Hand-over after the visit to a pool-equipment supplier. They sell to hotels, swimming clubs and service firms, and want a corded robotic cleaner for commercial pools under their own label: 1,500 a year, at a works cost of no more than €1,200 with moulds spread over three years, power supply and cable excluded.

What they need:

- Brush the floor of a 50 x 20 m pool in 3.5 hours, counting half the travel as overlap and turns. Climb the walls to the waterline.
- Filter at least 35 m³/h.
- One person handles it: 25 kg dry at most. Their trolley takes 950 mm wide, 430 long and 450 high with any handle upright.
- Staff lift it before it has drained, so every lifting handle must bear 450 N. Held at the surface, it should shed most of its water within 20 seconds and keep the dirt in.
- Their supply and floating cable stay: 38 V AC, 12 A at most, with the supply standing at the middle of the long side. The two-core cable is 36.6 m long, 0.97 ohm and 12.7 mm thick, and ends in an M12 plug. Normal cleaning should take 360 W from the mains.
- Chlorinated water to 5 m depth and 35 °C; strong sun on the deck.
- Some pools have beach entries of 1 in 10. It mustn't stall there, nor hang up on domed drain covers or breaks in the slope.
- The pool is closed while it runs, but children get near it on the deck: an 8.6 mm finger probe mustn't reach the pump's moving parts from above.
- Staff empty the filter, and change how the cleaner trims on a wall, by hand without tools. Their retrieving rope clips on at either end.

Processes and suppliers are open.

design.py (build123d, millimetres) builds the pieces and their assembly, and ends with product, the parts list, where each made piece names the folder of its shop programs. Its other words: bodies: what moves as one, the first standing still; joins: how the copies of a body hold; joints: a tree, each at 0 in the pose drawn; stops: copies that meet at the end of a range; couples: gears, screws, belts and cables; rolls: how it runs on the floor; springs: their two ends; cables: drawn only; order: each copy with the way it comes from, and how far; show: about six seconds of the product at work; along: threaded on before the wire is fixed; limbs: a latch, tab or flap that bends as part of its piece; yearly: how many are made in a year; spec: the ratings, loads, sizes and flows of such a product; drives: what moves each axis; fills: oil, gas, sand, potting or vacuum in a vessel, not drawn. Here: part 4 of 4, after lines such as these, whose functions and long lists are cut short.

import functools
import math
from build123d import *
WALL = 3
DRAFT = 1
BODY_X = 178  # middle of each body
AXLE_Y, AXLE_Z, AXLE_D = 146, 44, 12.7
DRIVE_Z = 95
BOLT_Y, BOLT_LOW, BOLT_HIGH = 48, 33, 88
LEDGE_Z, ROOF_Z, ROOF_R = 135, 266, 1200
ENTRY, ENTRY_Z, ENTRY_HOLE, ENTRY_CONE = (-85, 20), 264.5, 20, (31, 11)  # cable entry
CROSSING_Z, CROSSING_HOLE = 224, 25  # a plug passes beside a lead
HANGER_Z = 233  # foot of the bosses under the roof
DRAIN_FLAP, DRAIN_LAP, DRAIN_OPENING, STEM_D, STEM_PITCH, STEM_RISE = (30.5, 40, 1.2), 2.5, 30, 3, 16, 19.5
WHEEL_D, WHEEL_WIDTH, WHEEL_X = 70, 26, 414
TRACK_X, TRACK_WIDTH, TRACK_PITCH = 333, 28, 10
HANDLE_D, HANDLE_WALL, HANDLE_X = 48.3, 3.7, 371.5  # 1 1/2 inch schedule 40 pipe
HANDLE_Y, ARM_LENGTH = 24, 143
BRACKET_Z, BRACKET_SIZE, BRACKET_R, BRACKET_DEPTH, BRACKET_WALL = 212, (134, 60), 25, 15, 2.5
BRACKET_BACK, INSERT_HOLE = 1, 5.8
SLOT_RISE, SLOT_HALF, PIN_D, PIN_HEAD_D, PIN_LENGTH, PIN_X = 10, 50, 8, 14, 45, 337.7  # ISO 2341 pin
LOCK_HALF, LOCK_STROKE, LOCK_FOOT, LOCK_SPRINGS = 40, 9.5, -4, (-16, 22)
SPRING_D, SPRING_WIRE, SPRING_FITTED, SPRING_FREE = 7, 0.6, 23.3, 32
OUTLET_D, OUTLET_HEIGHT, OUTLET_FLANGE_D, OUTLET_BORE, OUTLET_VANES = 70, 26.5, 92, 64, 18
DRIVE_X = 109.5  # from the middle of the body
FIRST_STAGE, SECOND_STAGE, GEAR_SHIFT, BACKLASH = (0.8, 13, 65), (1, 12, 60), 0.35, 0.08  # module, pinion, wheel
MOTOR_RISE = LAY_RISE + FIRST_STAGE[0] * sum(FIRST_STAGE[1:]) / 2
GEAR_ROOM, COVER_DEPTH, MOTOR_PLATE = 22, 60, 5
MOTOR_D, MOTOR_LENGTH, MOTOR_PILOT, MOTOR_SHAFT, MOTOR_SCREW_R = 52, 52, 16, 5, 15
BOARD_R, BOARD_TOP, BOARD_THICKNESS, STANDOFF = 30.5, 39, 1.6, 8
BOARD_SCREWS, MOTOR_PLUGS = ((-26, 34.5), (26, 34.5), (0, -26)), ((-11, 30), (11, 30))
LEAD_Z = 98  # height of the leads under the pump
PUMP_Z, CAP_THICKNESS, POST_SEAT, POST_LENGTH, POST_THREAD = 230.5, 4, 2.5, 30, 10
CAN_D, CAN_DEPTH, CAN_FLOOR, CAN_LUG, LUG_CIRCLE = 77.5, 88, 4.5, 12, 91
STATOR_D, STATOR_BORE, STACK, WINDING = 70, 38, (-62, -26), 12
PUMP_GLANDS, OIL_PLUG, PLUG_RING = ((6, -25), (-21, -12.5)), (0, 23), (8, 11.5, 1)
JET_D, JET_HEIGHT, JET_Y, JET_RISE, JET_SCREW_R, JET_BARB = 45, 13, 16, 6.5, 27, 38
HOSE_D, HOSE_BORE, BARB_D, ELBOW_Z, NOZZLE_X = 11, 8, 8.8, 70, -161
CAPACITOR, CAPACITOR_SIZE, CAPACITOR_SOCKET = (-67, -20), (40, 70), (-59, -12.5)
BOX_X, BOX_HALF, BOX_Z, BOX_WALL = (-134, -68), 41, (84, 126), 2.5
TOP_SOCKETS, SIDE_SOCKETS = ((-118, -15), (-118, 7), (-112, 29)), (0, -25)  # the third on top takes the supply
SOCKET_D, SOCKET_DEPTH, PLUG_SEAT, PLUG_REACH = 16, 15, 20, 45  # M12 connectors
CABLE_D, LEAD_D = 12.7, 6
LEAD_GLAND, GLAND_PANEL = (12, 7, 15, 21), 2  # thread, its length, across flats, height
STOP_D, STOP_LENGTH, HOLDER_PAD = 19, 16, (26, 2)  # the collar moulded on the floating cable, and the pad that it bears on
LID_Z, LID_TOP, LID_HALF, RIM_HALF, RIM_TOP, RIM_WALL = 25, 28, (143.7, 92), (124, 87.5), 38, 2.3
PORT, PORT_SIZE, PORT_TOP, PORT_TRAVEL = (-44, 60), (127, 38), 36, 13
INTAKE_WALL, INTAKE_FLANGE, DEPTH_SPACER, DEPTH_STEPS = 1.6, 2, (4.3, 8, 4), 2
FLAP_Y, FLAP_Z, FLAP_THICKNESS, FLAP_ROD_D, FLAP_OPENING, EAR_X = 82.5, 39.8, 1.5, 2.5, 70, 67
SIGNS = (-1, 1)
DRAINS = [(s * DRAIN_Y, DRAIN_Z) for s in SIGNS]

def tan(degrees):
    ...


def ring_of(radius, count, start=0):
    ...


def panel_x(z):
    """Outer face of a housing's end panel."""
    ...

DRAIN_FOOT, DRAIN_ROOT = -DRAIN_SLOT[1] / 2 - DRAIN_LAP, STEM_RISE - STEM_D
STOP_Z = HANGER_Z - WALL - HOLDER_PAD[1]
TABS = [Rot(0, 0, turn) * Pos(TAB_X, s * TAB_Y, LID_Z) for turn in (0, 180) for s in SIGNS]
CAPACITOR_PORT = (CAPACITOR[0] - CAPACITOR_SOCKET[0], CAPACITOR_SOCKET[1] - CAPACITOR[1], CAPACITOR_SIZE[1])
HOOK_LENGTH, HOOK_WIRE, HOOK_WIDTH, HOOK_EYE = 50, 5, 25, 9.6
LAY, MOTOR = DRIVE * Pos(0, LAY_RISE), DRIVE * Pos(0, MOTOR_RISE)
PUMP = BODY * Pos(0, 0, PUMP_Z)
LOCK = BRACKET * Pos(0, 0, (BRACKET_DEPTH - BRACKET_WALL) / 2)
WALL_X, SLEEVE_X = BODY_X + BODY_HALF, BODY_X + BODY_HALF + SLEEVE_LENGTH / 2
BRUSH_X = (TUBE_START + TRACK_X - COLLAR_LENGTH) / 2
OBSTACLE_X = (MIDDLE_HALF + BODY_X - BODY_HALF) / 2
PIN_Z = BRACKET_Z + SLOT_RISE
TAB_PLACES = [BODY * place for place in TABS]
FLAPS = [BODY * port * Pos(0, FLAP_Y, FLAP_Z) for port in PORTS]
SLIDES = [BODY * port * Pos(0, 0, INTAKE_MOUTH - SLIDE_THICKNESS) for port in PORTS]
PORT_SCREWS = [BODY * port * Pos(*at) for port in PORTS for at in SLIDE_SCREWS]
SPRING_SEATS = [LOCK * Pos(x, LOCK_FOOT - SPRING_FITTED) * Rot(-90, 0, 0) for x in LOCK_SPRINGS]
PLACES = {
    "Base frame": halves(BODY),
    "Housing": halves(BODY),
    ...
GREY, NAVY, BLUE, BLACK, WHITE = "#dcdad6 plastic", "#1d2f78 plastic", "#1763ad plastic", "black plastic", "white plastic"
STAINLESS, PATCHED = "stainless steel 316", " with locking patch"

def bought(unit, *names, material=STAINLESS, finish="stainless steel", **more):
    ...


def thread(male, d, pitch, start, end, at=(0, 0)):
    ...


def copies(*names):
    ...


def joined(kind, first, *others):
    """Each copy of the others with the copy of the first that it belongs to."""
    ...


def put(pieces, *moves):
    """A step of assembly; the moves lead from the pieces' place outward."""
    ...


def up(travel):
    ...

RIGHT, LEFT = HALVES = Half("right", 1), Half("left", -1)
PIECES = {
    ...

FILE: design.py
    **bought("O-ring 67 x 2, nbr", "Cap seal", material="rubber NBR", finish="black rubber"),
    **bought("brushless motor 24 V 35 W, 2750 rpm, 0.12 N m, 52 x 52, Hall sensors, cross-drilled shaft", "Drive stator", material="steel", finish="black paint", grams=430, threads=[thread(False, 3, 0.5, 0, -6.5, at) for at in ring_of(MOTOR_SCREW_R, 4, 45)]),
    **bought("brushless motor 24 V 35 W, 2750 rpm, 0.12 N m, 52 x 52, Hall sensors, cross-drilled shaft", "Drive rotor", material="steel", finish="steel", grams=125),
    **bought("frameless capacitor induction motor 30 V AC 3.4 A 70 W, 3350 rpm, 0.2 N m, 70 x 36, thermal protector", "Pump stator", material="electrical steel M400-50A", finish="copper", grams=1050),
    **bought("frameless capacitor induction motor 30 V AC 3.4 A 70 W, 3350 rpm, 0.2 N m, 70 x 36, thermal protector", "Pump rotor", material="electrical steel M400-50A", finish="steel", grams=280),
    **bought("motor run capacitor 220 uF 63 V AC, 40 x 70, potted with an M12 socket, M8 stud", "Capacitor", material="PP", finish=WHITE, grams=120, threads=[thread(True, 8, 1.25, 0, -10), thread(False, 12, 1, CAPACITOR_SIZE[1] + 4, CAPACITOR_SIZE[1] - 5, CAPACITOR_PORT[:2])]),
    **bought("brass spacer M3 x 8 with a 6 mm stud", "Board standoff", material="brass", finish="brass", threads=[thread(True, 3, 0.5, 0, -6), thread(False, 3, 0.5, STANDOFF, STANDOFF - 6)]),
    **bought("stainless spacer M4 x 30 with a 10 mm stud," + PATCHED, "Pump post", threads=[thread(True, 4, 0.7, 0, -POST_THREAD), thread(False, 4, 0.7, POST_LENGTH, POST_LENGTH - POST_THREAD)]),
    **bought("IP68 cord gland M12 x 1.5 for cable of 3.5 to 7 mm", "Drive gland", "Pump gland", material="PA6", finish=BLACK, grams=4, threads=[thread(True, 12, 1.5, 0, -7)]),
    **bought("gland locknut M12 x 1.5", "Gland nut", material="PA6", finish=BLACK, threads=[thread(False, 12, 1.5, 0, 5)]),
    **bought("stop collar 19 x 16, moulded on the floating supply cable", "Cable collar", material="TPU", finish=BLACK),
    **bought("screw plug DIN908 M8x1, stainless, hexagon socket 4", "Oil plug", threads=[thread(True, 8, 1, 0, -8)]),  # 80 ml of oil leave each can 24 of air to expand into; the oil is not drawn
    **bought("flat sealing ring 8 x 11.5 x 1, nylon, for M8", "Plug ring", material="PA6", finish=WHITE),
    **bought("circular connector M12 T, 4 pins, panel, front mount, 63 V, 12 A, IP68, stainless", "Socket", grams=21, threads=[thread(False, 12, 1, 4, -5)]),
    **bought("moulded cable plug M12 T, 4 pins, straight, 63 V, 12 A, IP68", "Plug", "Capacitor plug", material="TPU", finish=BLACK, grams=16, threads=[thread(True, 12, 1, 4, -4)]),
    **bought("epoxy potting resin", "Potting", material="epoxy resin", finish=BLACK, grams=190),
    **bought("slit grommet, bore 13, for a 25 mm hole, 3 mm panel", "Crossing grommet", material="rubber EPDM", finish="black rubber"),
    **bought("slit cone grommet, bore 12.7, for a 20 mm hole, 3 mm panel", "Entry grommet", material="rubber EPDM", finish="light grey rubber"),
    **bought("dome plug for a 20 mm hole, 3 mm panel", "Dome plug", material="rubber EPDM", finish="light grey rubber"),
    **bought("cap plug 4.5", "Cap plug", material="LDPE", finish=NAVY),
    **bought("P-clip 18 mm, band 12 wide, rubber-lined stainless steel, M5", "P-clip", grams=9),
    **bought("cable tie 3.6 x 200", "Cable tie", material="PA6", finish=BLACK, flexible=True),
    **bought("clear PVC hose 8 x 11", "Jet tube", material="soft PVC", finish="clear", flexible=True, tube=HOSE_D),
    **bought("barbed elbow for 8 mm hose", "Jet elbow", material="acetal (POM)", finish=WHITE),
}
PIECES["Filter screen"]["flexible"] = True

JOINS = [
    *joined("glue", "Roller tube", "Plain end", "Toothed end"),
    *joined("glue", "Toothed end", "Roller flange"),
    *joined("press", "Roller tube", "Roller float"),
    *joined("clamp", "Roller tube", "Brush"),  # the mat is stretched round the tube
    *joined("press", "Brush", "Brush rod"),
    *joined("press", "Plain end", "Inner bushing"),
    *joined("press", "Toothed end", "Outer bushing"),
    *joined("press", "Side plate", "Pulley bushing"),
    *joined("press", "Drive pulley", "Pin cover"),
    *joined("press", "Motor plate", "Plate bush", "Tail bush"),
    *joined("press", "Gear case", "Case bush", "Output bearing outer", "Output seal"),
    *joined("press", "Output shaft", "Output bearing inner", "Gear pin", "Pulley pin"),
    *joined("press", "Drive rotor", "Pinion pin"),
    *joined("press", "Lay shaft", "Lay gear"),
    *joined("press", "Pump can", "Pump stator"),
    *joined("press", "Pump cap", "Oil seal", "Pump seal", "High bearing outer"),
    *joined("press", "Pump shaft", "Pump rotor", "Low bearing inner", "High bearing inner"),
    *joined("press", "Jet tube", "Jet casing", "Jet elbow"),
    *joined("press", "Jet elbow", "Jet nozzle", "Base frame"),
    *joined("press", "Bottom lid", "Bag frame"),
    *joined("sew", "Filter bag", "Bag end", "Bag cord"),
    *joined("clamp", "Bottom lid", "Filter bag"),  # the stretched cord draws the hem against the rim
    *joined("snap", "Base frame", "Drain flap"),
    *joined("clamp", "P-clip", "Cable collar"),
    *joined("press", "Handle bracket", "Bracket insert"),  # knurled, and set hot
    *joined("glue", "Handle tube", "Handle arm"),
    *joined("glue", "Potting", "Junction box", "Socket"),
    *joined("linked", "Clevis pin", "Cotter ring"),
    *joined("tie", "Cable tie", "Motor float"),
    *joined("tie", "Filter screen", "Cable tie"),
    *[[plug, "Base frame-2", "press"] for plug in copies("Cap plug")],
]

BODIES, JOINTS, STOPS, COUPLES, SPRINGS, DRIVES, LIMBS = {"frame": ["Middle plate-1"]}, [], [], [], [], [], []


def joint(name, members, at, axis=(1, 0, 0), kind="hinge", on="frame", **more):
    """A body and the joint that it moves on, both of one name."""
    BODIES[name] = members
    JOINTS.append({"name": name, "type": kind, "on": on, "moves": name, "at": at, "axis": list(axis), **more})


def stops(name, *ends):
    STOPS.extend({"joint": name, "at": at, "between": between} for at, between in ends)


ROLLER = ("Roller tube", "Roller float", "Plain end", "Toothed end", "Roller flange", "Brush", "Brush rod", "Inner bushing", "Outer bushing")
SWING = (-116.5, 64)
SKEW = round(math.degrees(math.atan(SLOT_HALF / (BODY_X + panel_x(PIN_Z) + BRACKET_BACK + BRACKET_DEPTH))), 2)  # the pins at opposite ends of their slots

for half in HALVES:
    side, drive = half.name, f"{half.name} drive"
    joint(drive, half("Output shaft", "Output gear", "Gear pin", "Output bearing inner", "Drive pulley", "Pulley pin", "Pin cover"), half.at(TRACK_X, 0, DRIVE_Z))
    joint(f"{side} lay shaft", half("Lay shaft", "Lay gear"), half.at(LAY.position))
    joint(f"{side} rotor", half("Drive rotor", "Motor pinion", "Pinion pin"), half.at(MOTOR.position))
    joint(f"{side} pump", half("Pump shaft", "Pump rotor", "Low bearing inner", "High bearing inner", "Jet impeller", "Propeller", "Propeller washer", "Propeller nut"), half.at(PUMP.position), (0, 0, 1))
    joint(f"{side} obstacle wheel", half("Obstacle wheel"), half.at(OBSTACLE_X, -BOLT_Y, BOLT_LOW))
    COUPLES += [
        {"follows": f"{side} lay shaft", "drive": drive, "ratio": -SECOND_STAGE[2] / SECOND_STAGE[1], "between": half("Lay shaft", "Output gear")},
        {"follows": f"{side} rotor", "drive": f"{side} lay shaft", "ratio": -FIRST_STAGE[2] / FIRST_STAGE[1], "between": half("Motor pinion", "Lay gear")},
    ]
    DRIVES += [
        {"joint": drive, "by": half("Drive stator", "Drive rotor"), "rated": 2.4, "peak": 4, "speed": 660},  # 25 to 1 at 80 %; on their 0.1 ohm shunt the drivers limit the peak to 3.5 A
        {"joint": f"{side} pump", "by": half("Pump stator", "Pump rotor"), "rated": 0.2, "peak": 0.35, "speed": 20100},
    ]
    for k, s in enumerate(SIGNS):
        end, belt = half.end(k), {"drive": drive, "belt": half("Track")[0]}
        # The eccentric bushing at the axle's end is no joint: it is pulled out and put back some splines further round
        joint(f"{end} roller", half(*ROLLER, nth=k) + half("Collar screw")[2 * k:2 * k + 2], half.at(BRUSH_X, s * AXLE_Y, AXLE_Z))
        joint(f"{end} tension roller", half("Tension roller", nth=k), half.at(SLEEVE_X, s * BOLT_Y, BOLT_HIGH))
        joint(f"{end} corner wheel", half("Corner wheel", nth=k), half.at(WHEEL_X, s * AXLE_Y, AXLE_Z))
        COUPLES += [
            {"follows": f"{end} roller", "between": half("Toothed end", nth=k) + half("Drive pulley"), **belt},
            {"follows": f"{end} tension roller", "between": half("Tension roller", nth=k) + half("Drive pulley"), "crossed": True, **belt},
        ]

    lid, tabs = f"{side} lid", [f"{side} tab {k + 1}" for k in range(len(TABS))]
    joint(lid, half("Bottom lid", "Bag frame", "Filter bag", "Bag end", "Bag cord", "Flap rod", "Intake nozzle", "Slide screw", "Depth spacer", "Slide nut", "Tab washer", "Tab screw", "Tab nut"), half.at(BODY_X, 0, LID_Z), (0, 0, -1), "slide", range=[0, 200], comes_out=True, lifted=True, holds_by=half("Lock tab", "Base frame", nth=0), after=dict.fromkeys(tabs, 90))
    stops(lid, (0, half("Bag cord", "Base frame")))
    for k, tab in enumerate(tabs):
        joint(tab, half("Lock tab", nth=k), half.at(TAB_PLACES[k].position), (0, 0, 1), on=lid, range=[0, 90], holds_by=half("Tab washer", "Lock tab", nth=k))
        stops(tab, *[(at, half("Lock tab", nth=k) + half("Bottom lid")) for at in (0, 90)])
    for k, s in enumerate((1, -1)):
        flap, slide = f"{half.end(1 - k)} flap", f"{half.end(1 - k)} port slide"
        joint(flap, half("Intake flap", nth=k), half.at(FLAPS[k].position), half.at(-s, 0, 0), on=lid, range=[0, FLAP_OPENING], holds_by="load")
        stops(flap, *[(at, half("Intake flap", nth=k) + half("Bottom lid")) for at in (0, FLAP_OPENING)])
        clamped = half("Slide screw", nth=2 * k) + half("Port slide", nth=k)
        joint(slide, half("Port slide", nth=k), half.at(SLIDES[k].position), half.at(0, s, 0), "slide", lid, range=[0, PORT_TRAVEL], holds_by=clamped)
        stops(slide, (0, clamped), (PORT_TRAVEL, clamped))

    for k, (y, z) in enumerate(DRAINS):
        width, _, thickness = DRAIN_FLAP
        leaf = [[-width, DRAIN_FOOT - 1, -1], [width, DRAIN_ROOT, thickness + 1]]
        LIMBS.append({"name": f"{half.end(k)} drain", "of": half("Drain flap", nth=k)[0], "box": leaf, "at": half.at(WALL_X + thickness / 2, y, z + DRAIN_ROOT), "axis": half.at(0, -1, 0), "range": [0, DRAIN_OPENING]})

    lock = f"{side} lock"
    joint(lock, half("Lock slide"), half.at(LOCK.position), half.at(tan(DRAFT), 0, -1), "slide", range=[0, LOCK_STROKE])
    stops(lock, *[(at, half("Lock slide", "Handle bracket")) for at in (0, LOCK_STROKE)])
    for spring, seat in zip(half("Lock spring"), SPRING_SEATS):
        SPRINGS.append({"copy": spring, "from": ["frame", half.at(seat.position)], "to": [lock, half.at((seat * Pos(0, 0, SPRING_FITTED)).position)]})

SHIFT = (-SLOT_HALF - HANDLE_Y, SLOT_HALF - HANDLE_Y)
joint("handle shift", copies("Clevis pin", "Pin washer", "Cotter ring"), [0, HANDLE_Y, PIN_Z], (0, 1, 0), "turn-slide", about=[0, 0, 1], range={"slide": list(SHIFT), "turn": [-SKEW, SKEW]}, after={**{f"{half.name} lock": LOCK_STROKE for half in HALVES}, "handle shift.slide": -HANDLE_Y}, holds_by=RIGHT("Lock slide", "Clevis pin"))
stops("handle shift.slide", *[(at, RIGHT("Clevis pin", "Handle bracket")) for at in SHIFT])
stops("handle shift.turn", *[(s * SKEW, RIGHT("Clevis pin", "Handle bracket")) for s in SIGNS])
joint("handle", copies("Handle arm", "Handle tube"), [HANDLE_X, HANDLE_Y, PIN_Z], on="handle shift", range=list(SWING), holds_by="load", posed=True)  # under water its buoyancy holds it up
stops("handle", *[(at, ["Handle tube-1", "Housing-1"]) for at in SWING])
for half in HALVES:
    joint(f"{half.name} hook", half("Snap hook"), [half.sign * (HANDLE_X + HOOK_WIRE / 2), HANDLE_Y, PIN_Z], on="handle shift", slack=True)


def drive_steps(half):
    out, back = half.out(40), half.out(-40)
    return [
        half.group("motor", put(half("Drive stator", "Drive rotor")), put(half("Motor pinion"), out), put(half("Pinion pin"), up(15))),
        half.group("lay shaft", put(half("Lay shaft")), put(half("Lay gear"), back)),
        half.group("output shaft", put(half("Output shaft")), put(half("Output gear"), back), put(half("Gear pin"), (0, 30, 0))),
        half.group(
            "gear case",
            put(half("Gear case")),
            put(half("Case bush"), back),
            put(half("Output bearing inner", "Output bearing outer"), back),  # pressed by its outer ring
            put(half.built("output shaft"), half.out(-110)),  # a sleeve through the empty nose backs the inner ring
            put(half("Output seal"), half.out(70)),
            put(half("Case seal"), back),
        ),
        half.group("drive cover", put(half("Drive cover")), put(half("Drive gland"), back), put(half("Gland nut"), half.out(70)), put(half("Cover seal"), out)),
        half.group(
            "drive",
            put(half("Motor plate")),
            put(half("Plate bush", "Tail bush"), out),
            put(half.built("motor"), back),
            put(half("Motor screw"), out),
            put(half.built("lay shaft"), out),
            put(half.built("gear case"), half.out(50)),
            put(half("Board standoff"), back),
            put(half("Drive board"), half.out(-50)),
            put(half("Board screw"), back),
            put(half.built("drive cover"), half.out(-70)),
            put(half("Case screw"), half.out(-80)),
        ),
    ]


def pump_steps(half):
    return [
        half.group("pump rotor", put(half("Pump shaft")), put(half("Pump rotor"), up(-40)), put(half("Low bearing inner", "Low bearing outer"), up(-20))),
        half.group(
            "pump cap",
            put(half("Pump cap")),
            put(half("High bearing inner", "High bearing outer"), up(-20)),  # pressed by its outer ring
            put(half.built("pump rotor"), up(-80)),  # a sleeve through the empty seal seat backs the inner ring
            put(half("Oil seal"), up(70)),  # both go on over a sleeve that covers the thread and the flat
            put(half("Pump seal"), up(70)),
            put(half("Cap seal"), up(-90)),
        ),
        half.group(
            "pump",
            put(half("Pump can")),
            put(half("Pump stator"), up(80)),
            put(half("Pump gland", "Plug ring"), up(-20)),
            put(half("Bearing spring"), up(90)),
            put(half.built("pump cap"), up(90)),  # the low bearing slides onto its wave washer
            put(half("Pump post"), up(20)),
            put(half("Oil plug"), up(-20)),
            put(half("Jet impeller"), up(50)),
            put(half("Jet casing"), up(55)),
            put(half("Jet screw"), up(20)),
            put(half("Propeller"), up(30)),
            put(half("Propeller washer"), up(15)),
            put(half("Propeller nut"), up(15)),
            put(half("Jet tube"), half.out(-20)),  # its lower end is pushed on the elbow later, through the open bottom
        ),
    ]


def frame_steps(half):
    box = [put(["@junction box"], half.out(20), up(100)), put(copies("Box screw"), half.out(-20))] if half is RIGHT else [put(copies("Cap plug"), half.out(-20))]
    return [
        half.group("jet", put(half("Jet elbow")), put(half("Jet nozzle"), up(-20))),
        half.group("frame", put(half("Base frame")), put(half.built("drive"), half.out(-70), up(130)), put(half("Drive screw"), half.out(20)), put(half.built("jet"), half.out(-30)), put(half("Drain flap"), half.out(15)), *box),
    ]


def housing_steps(half):
    outward = Vector(half.at(1, 0, tan(DRAFT)))
    # The floating cable is first led in through the bare hole in the roof, plug and collar ahead, and clipped to the holder on the bench
    clip = [put(["Cable collar-1"], (40, 0, 0)), put(["P-clip-1"], up(-20)), *(put(copies(name), (20, 0, 0)) for name in ("P-clip washer", "P-clip screw")), put(["P-clip nut-1"], (-10, 0, 0))] if half is RIGHT else []
    return [
        half.group(
            "bracket",
            put(half("Handle bracket")),
            put(half("Bracket insert"), outward * -20),
            put(half("Clevis pin"), half.out(-60)),
            put(half("Lock slide"), outward * -20),
            put(half("Lock spring"), outward * -20),
            put(half("Bracket back"), outward * -20),
        ),
        half.group("capacitor", put(half("Capacitor holder")), *clip, put(half("Capacitor"), up(-20)), put(half("Capacitor nut"), up(15))),
        half.group(
            "housing",
            put(half("Housing")),
            put(half.built("bracket"), outward * 40),
            put(half("Bracket screw"), outward * -20, up(-150)),
            put(half("Body float"), up(-160)),
            put(half("Float bracket"), up(-150)),
            put(half("Float screw"), up(-160)),
            put(half.built("capacitor"), up(-160)),
            put(half("Holder screw"), up(-160)),
            put(["Entry grommet-1" if half is RIGHT else "Dome plug-1"], up(20)),
            put(half("Outlet bottom"), up(20)),
            put(half.built("pump"), up(-200)),
            put(half("Post screw"), up(20)),
            put(half("Capacitor plug"), up(-70)),
            put(half("Outlet top"), up(30)),
            put(half("Outlet screw"), up(30)),
        ),
    ]


def track_steps(half):
    out, back = half.out(40), half.out(-40)
    rollers = [
        half.group(
            f"roller {k + 1}",
            put(half("Roller tube", nth=k)),
            put(half("Roller float", nth=k), half.out(310)),
            {"put": half("Brush", nth=k), "in_place": "wound"},
            put(half("Brush rod", nth=k), half.out(-310)),
            put(half("Plain end", nth=k), back),
            put(half("Inner bushing", nth=k), back),
            put(half("Toothed end", nth=k), out),
            *[put(half("Collar screw", nth=n), Vector(half.at(Plane(PLACES["Collar screw"][n]).z_dir)) * 15) for n in (2 * k, 2 * k + 1)],
            put(half("Outer bushing", nth=k), out),
        )
        for k in range(2)
    ]
    return [
        *rollers,
        half.group("side plate", put(half("Side plate")), put(half("Pulley bushing", "Eccentric bushing"), half.out(-60))),
        put(half("Inner washer"), half.out(430)),
        put(half.built("roller 1"), half.out(430)),
        put(half.built("roller 2"), half.out(430)),
        put(half("Plate bracket", "Metal bushing"), half.out(50)),
        put(half("Tension roller"), half.out(50)),
        put(half("Drive pulley"), half.out(60)),
        put(half("Pulley pin"), (0, 30, 0)),
        put(half("Track"), half.out(100)),
        put(half("Roller flange", "Pin cover"), half.out(80)),
        put(half("Outer washer", "Pulley washer"), half.out(70)),
        put(half.built("side plate"), half.out(100)),
        put(half("Side bolt"), half.out(80)),
        put(half("Side nut"), half.out(-9), up(-100)),
        put(half("Plate washer"), out),
        put(half("Wheel shim"), out),
        put(half("Wheel bushing"), out),
        put(half("Corner wheel"), out),
        put(half("Axle washer"), out),
        put(half("Axle screw"), out),
    ]


def filter_steps(half):
    return [
        half.group(
            "screen",
            put(half("Filter screen")),
            put(half("Motor float"), up(110)),
            {"put": half("Cable tie"), "in_place": "tied"},
            *[put(half("Screen clip", nth=k), half.out(20 * s)) for k, s in enumerate(SIGNS)],
        ),
        put(half.built("screen"), up(-150)),
        *[put(half("Clip screw")[2 * k:2 * k + 2], half.out(-20 * s), up(-50)) for k, s in enumerate(SIGNS)],
        half.group("bag", put(half("Filter bag")), *[put(half("Bag end", nth=k), half.out(20 * s)) for k, s in enumerate((1, -1))], put(half("Bag cord"), up(-20))),
        half.group(
            "lid",
            put(half("Bottom lid")),
            put(half("Intake flap"), up(20)),
            put(half("Flap rod"), half.out(270)),
            put(half("Intake nozzle"), up(-20)),
            put(half("Port slide"), up(-20)),
            put(half("Slide screw"), up(-30)),
            *[put(half("Depth spacer")[k * len(PORT_SCREWS):(k + 1) * len(PORT_SCREWS)], up(25)) for k in range(DEPTH_STEPS)],
            put(half("Slide nut", "Tab nut"), up(20)),
            put(half("Bag frame"), up(20)),
            put(half.built("bag"), up(170)),
        ),
        put(half.built("lid"), up(-190)),
        *[put(half("Lock tab")[2 * k:2 * k + 2], half.out(-4 * s), up(-20)) for k, s in enumerate((1, -1))],
        put(half("Tab washer"), up(-20)),
        put(half("Tab screw"), up(-20)),
    ]


ORDER = [
    {"group": "junction box", "steps": [put(["Junction box-1"]), put(copies("Socket")[:2], (20, 0, 0)), put(copies("Socket")[2:], up(20)), {"put": ["Potting-1"], "in_place": "poured"}]},
    *[step for half in HALVES for steps in (drive_steps, pump_steps, frame_steps, housing_steps) for step in steps(half)],
    {"group": "housings", "steps": [
        put(RIGHT.built("housing")),
        put(copies("Top spacer"), (-20, 0, 0)),
        put(LEFT.built("housing"), (-60, 0, 0)),
        *[step for half in HALVES for step in (put(half("Spacer bolt"), half.out(85), up(-150)), put(half("Spacer nut"), half.out(-15), up(-150)))],
        put(["Grip-1"], up(40)),
        *[put(half("Grip washer"), up(-15), half.out(-6), up(-155)) for half in HALVES],
        put(copies("Grip screw"), up(-170)),
    ]},
    put(["Middle plate-1"]),
    *[step for half in HALVES for step in (put(half("Obstacle wheel"), half.out(40)), put(half.built("frame"), half.out(40)))],
    put(copies("Middle bolt"), (78, 0, 0), up(-100)),
    put(copies("Middle nut"), (-15, 0, 0), up(-100)),
    put(["@housings"], up(200)),
    put(copies("Housing screw"), up(-120)),
    # Through the open bottoms, the left body's two plugs are passed through the bare crossing holes, and all five are screwed in
    *[put([plug], (12, 0, 0), up(-100)) for plug in copies("Plug")[:2]],
    *[put([plug], up(12), (0, math.copysign(65, y) - y, 0), up(-180)) for plug, (_, y) in zip(copies("Plug")[2:], TOP_SOCKETS)],
    *[put(half("Crossing grommet"), half.out(-15), up(-35), (0, 200, 0)) for half in HALVES],
    put(copies("Axle"), (440, 0, 0)),
    *[step for half in HALVES for step in track_steps(half)],
    put(RIGHT("Handle arm"), RIGHT.out(50)),
    put(["Handle tube-1"], LEFT.out(40)),
    put(LEFT("Handle arm"), LEFT.out(50)),
    *[put(half(name), half.out(20)) for half in HALVES for name in ("Snap hook", "Pin washer")],
    {"put": copies("Cotter ring"), "in_place": "threaded"},
    *[step for half in HALVES for step in filter_steps(half)],
]

OUT, IN, RISE, FALL = (1, 0, 0), (-1, 0, 0), (0, 0, 1), (0, 0, -1)
BOARD_X = DRIVE_X - MOTOR_PLATE - STANDOFF - BOARD_THICKNESS
GLAND_X, GLAND_Z = DRIVE_X - MOTOR_PLATE - COVER_DEPTH - LEAD_GLAND[3], PUMP_Z - CAN_DEPTH - LEAD_GLAND[3]
WINDING_Z = PUMP_Z + STACK[0] - WINDING


def way(half, *points):
    """Points of a cable in one body, each with its direction."""
    return [["frame", half.at(BODY_X + x, y, z), half.at(heading)] for (x, y, z), heading in points]


def cable(d, *ways, finish="black rubber"):
    return {"d": d, "finish": finish, "through": [point for points in ways for point in points]}


def to_drive(half):
    return way(half, ((GLAND_X, 0, LEAD_Z), OUT), ((BOARD_X, 0, LEAD_Z), OUT))


def to_pump(half):
    x, y = PUMP_GLANDS[0]
    return way(half, ((x - GLAND_Z + LEAD_Z, y, LEAD_Z), OUT), ((x, y, GLAND_Z), RISE), ((x, y, WINDING_Z), RISE))


def to_left_body(socket, lead_y):
    """From a plug on top of the junction box, through both crossing grommets and down the left body's inner wall."""
    (x, y), wall = TOP_SOCKETS[socket], panel_x(CROSSING_Z) - WALL - 2
    beside_it, turn = math.copysign(LEAD_D / 2 + 0.3, y), wall + x
    return [
        *way(RIGHT, ((x, y, BOX_Z[1] + PLUG_SEAT), RISE), ((x, y, BOX_Z[1] + PLUG_REACH), RISE), ((x, (y + beside_it) / 2, CROSSING_Z - turn), (0, -math.copysign(0.2, y), 1)), ((-wall, beside_it, CROSSING_Z), IN)),
        *way(LEFT, ((-wall, -beside_it, CROSSING_Z), OUT), ((x, -beside_it, CROSSING_Z - turn), FALL), ((x, lead_y, LEAD_Z + turn), FALL), ((x + turn, lead_y, LEAD_Z), OUT)),
    ]


def to_capacitor(half):
    (x, y), face = PUMP_GLANDS[1], HANGER_Z - WALL - CAPACITOR_SIZE[1]
    far, low = CAPACITOR_SOCKET[0], face - PLUG_REACH
    return way(half, ((x, y, WINDING_Z), FALL), ((x, y, low), FALL), (((x + far) / 2, y, low - (x - far) / 2), IN), ((far, y, low), RISE), ((far, y, face - PLUG_SEAT), RISE))


def to_supply_plug():
    """The cable's thin tail, slack between the collar and its plug."""
    top, foot = Vector(*ENTRY, STOP_Z - STOP_LENGTH), Vector(*TOP_SOCKETS[2], BOX_Z[1] + PLUG_REACH)
    aside, down = Vector(foot.X - top.X, foot.Y - top.Y), top.Z - foot.Z
    middle = (aside * 2 * down + up(aside.length**2 - down**2)).normalized()
    return way(RIGHT, (top + up(STOP_LENGTH / 2), FALL), (top, FALL), ((top + foot) / 2, middle), (foot, FALL), (foot + up(PLUG_SEAT - PLUG_REACH), FALL))


def to_board(half, plug):
    """From the underside of a drive motor to one of its plugs on the board."""
    x, z = DRIVE_X - MOTOR_PLATE - MOTOR_LENGTH + 7, DRIVE_Z + MOTOR_RISE - math.sqrt(MOTOR_D**2 / 4 - plug[0] ** 2)
    return way(half, ((x, -plug[0], z), FALL), ((x + 14, -plug[0], DRIVE_Z + plug[1]), OUT), ((BOARD_X, -plug[0], DRIVE_Z + plug[1]), OUT))


# Rails: the poolside transformer, 450 VA behind a 5 A slow mains fuse, gives 38 V AC at up to 12 A; its switch and timer are the only stop.
# The floating cable, 36.6 m of two 16 AWG cores, has 0.97 ohm; it is drawn only to just above the roof
# Its plug feeds the potted box, which has four sockets more, each with a four-core lead; all contacts bear 12 A.
# Cleaning (22 W into each drive): 8.6 A, 29.8 V at the cleaner, 360 W from the mains. Rated torque (50 W each): 10.8 A, 28 V. At most (60 W each): 11.7 A, 27.2 V.
# Pumps: wound for the 30 V that reach them, 3.4 A each, straight on the rail, with a thermal protector; each auxiliary winding is plugged to its run capacitor.
# Drives: the rail goes to J1 of each board, 3.1 A at most, through a 5 A fuse and a bridge to 2200 uF, which stay between 29 and 34 V at 60 W and reach 53 V idle.
# A converter gives 24 V for the three phase drivers and plug J2. They chop at 3.5 A; above rated torque the controller slows the motor to keep within 60 W.
# A regulator on each board gives 5 V, 0.1 A, for the controller, the two tilt switches and the Hall sensors on J3.
# The other two cores of the drives' leads are the link from master to slave. There are no brakes.
CABLES = [
    cable(CABLE_D, way(RIGHT, ((*ENTRY, STOP_Z - STOP_LENGTH / 2), RISE), ((*ENTRY, ENTRY_Z + 22), RISE)), finish="light blue rubber"),
    cable(LEAD_D, to_supply_plug()),
    cable(LEAD_D, way(RIGHT, ((BOX_X[1] + PLUG_SEAT, SIDE_SOCKETS[0], LEAD_Z), OUT)), to_drive(RIGHT)),
    cable(LEAD_D, way(RIGHT, ((BOX_X[1] + PLUG_SEAT, SIDE_SOCKETS[1], LEAD_Z), OUT)), to_pump(RIGHT)),
    cable(LEAD_D, to_left_body(0, 0), to_drive(LEFT)),
    cable(LEAD_D, to_left_body(1, PUMP_GLANDS[0][1]), to_pump(LEFT)),
    *[cable(LEAD_D, to_capacitor(half)) for half in HALVES],
    *[cable(3.5, to_board(half, plug)) for half in HALVES for plug in MOTOR_PLUGS],
]

# Each pump draws from the room round the filter bag and blows out of the roof; its jet stage feeds the washing nozzle.
FLOWS = [
    {"of": "water", "bar": bar, "in": half.at(BODY_X + inlet[0], *inlet[1:]), "out": half.at(*outlet), "bore": bore}
    for half in HALVES
    for bar, inlet, outlet, bore in (
        (0.05, (0, -25, ROOF_Z - 13), (BODY_X + 28, 5, ROOF_Z + OUTLET_HEIGHT), 8),
        (0.2, (0, -9, PUMP_Z + CAP_THICKNESS + JET_HEIGHT - 1), (BODY_X + NOZZLE_X, JET_Y, ELBOW_Z - 42), 2.8),
    )
]

product = {
    "name": "Twin-body commercial pool cleaner",
    "yearly": 1500,
    "pieces": PIECES,
    "bodies": BODIES,
    "joins": JOINS,
    "joints": JOINTS,
    "stops": STOPS,
    "couples": COUPLES,
    "springs": SPRINGS,
    "limbs": LIMBS,
    "drives": DRIVES,
    "rolls": {"along": [0, -1, 0], "wheels": [[f"{half.end(k)} roller", *half("Brush", nth=k)] for half in HALVES for k in range(2)], "driven_by": "right front roller"},
    "cables": CABLES,
    "fills": [{"in": case, "of": "grease", "litres": 0.015} for case in copies("Gear case")],  # tacky NLGI 2 lithium gear grease, packed round both meshes before the case is shut
    "order": ORDER,
    "show": [
        {"move": {"right pump": 1440, "left pump": 1440, **{f"{half.end(k)} flap": 60 for half in HALVES for k in range(2)}}, "seconds": 1},
        {"move": {"right drive": 720, "left drive": 720, "right pump": 4320, "left pump": 4320, "handle": -35}, "seconds": 2.5, "steady": True},
        {"move": {"right drive": 0, "left drive": 0, "right pump": 7200, "left pump": 7200, "handle": 35}, "seconds": 2.5, "steady": True},
    ],
    "spec": {
        "size": [864, 380, None],
        "grams": 21300,
        "volts": 38,
        "watts": 360,
        "ip": 68,  # of the drives, the pumps and the junction box; the bodies flood
        "flows": FLOWS,
        "loads": [{"on": held, "newtons": 450, "way": [0, 0, 1]} for held in ("Handle tube-1", "Grip-1")],  # lifted out before it has drained
    },
}
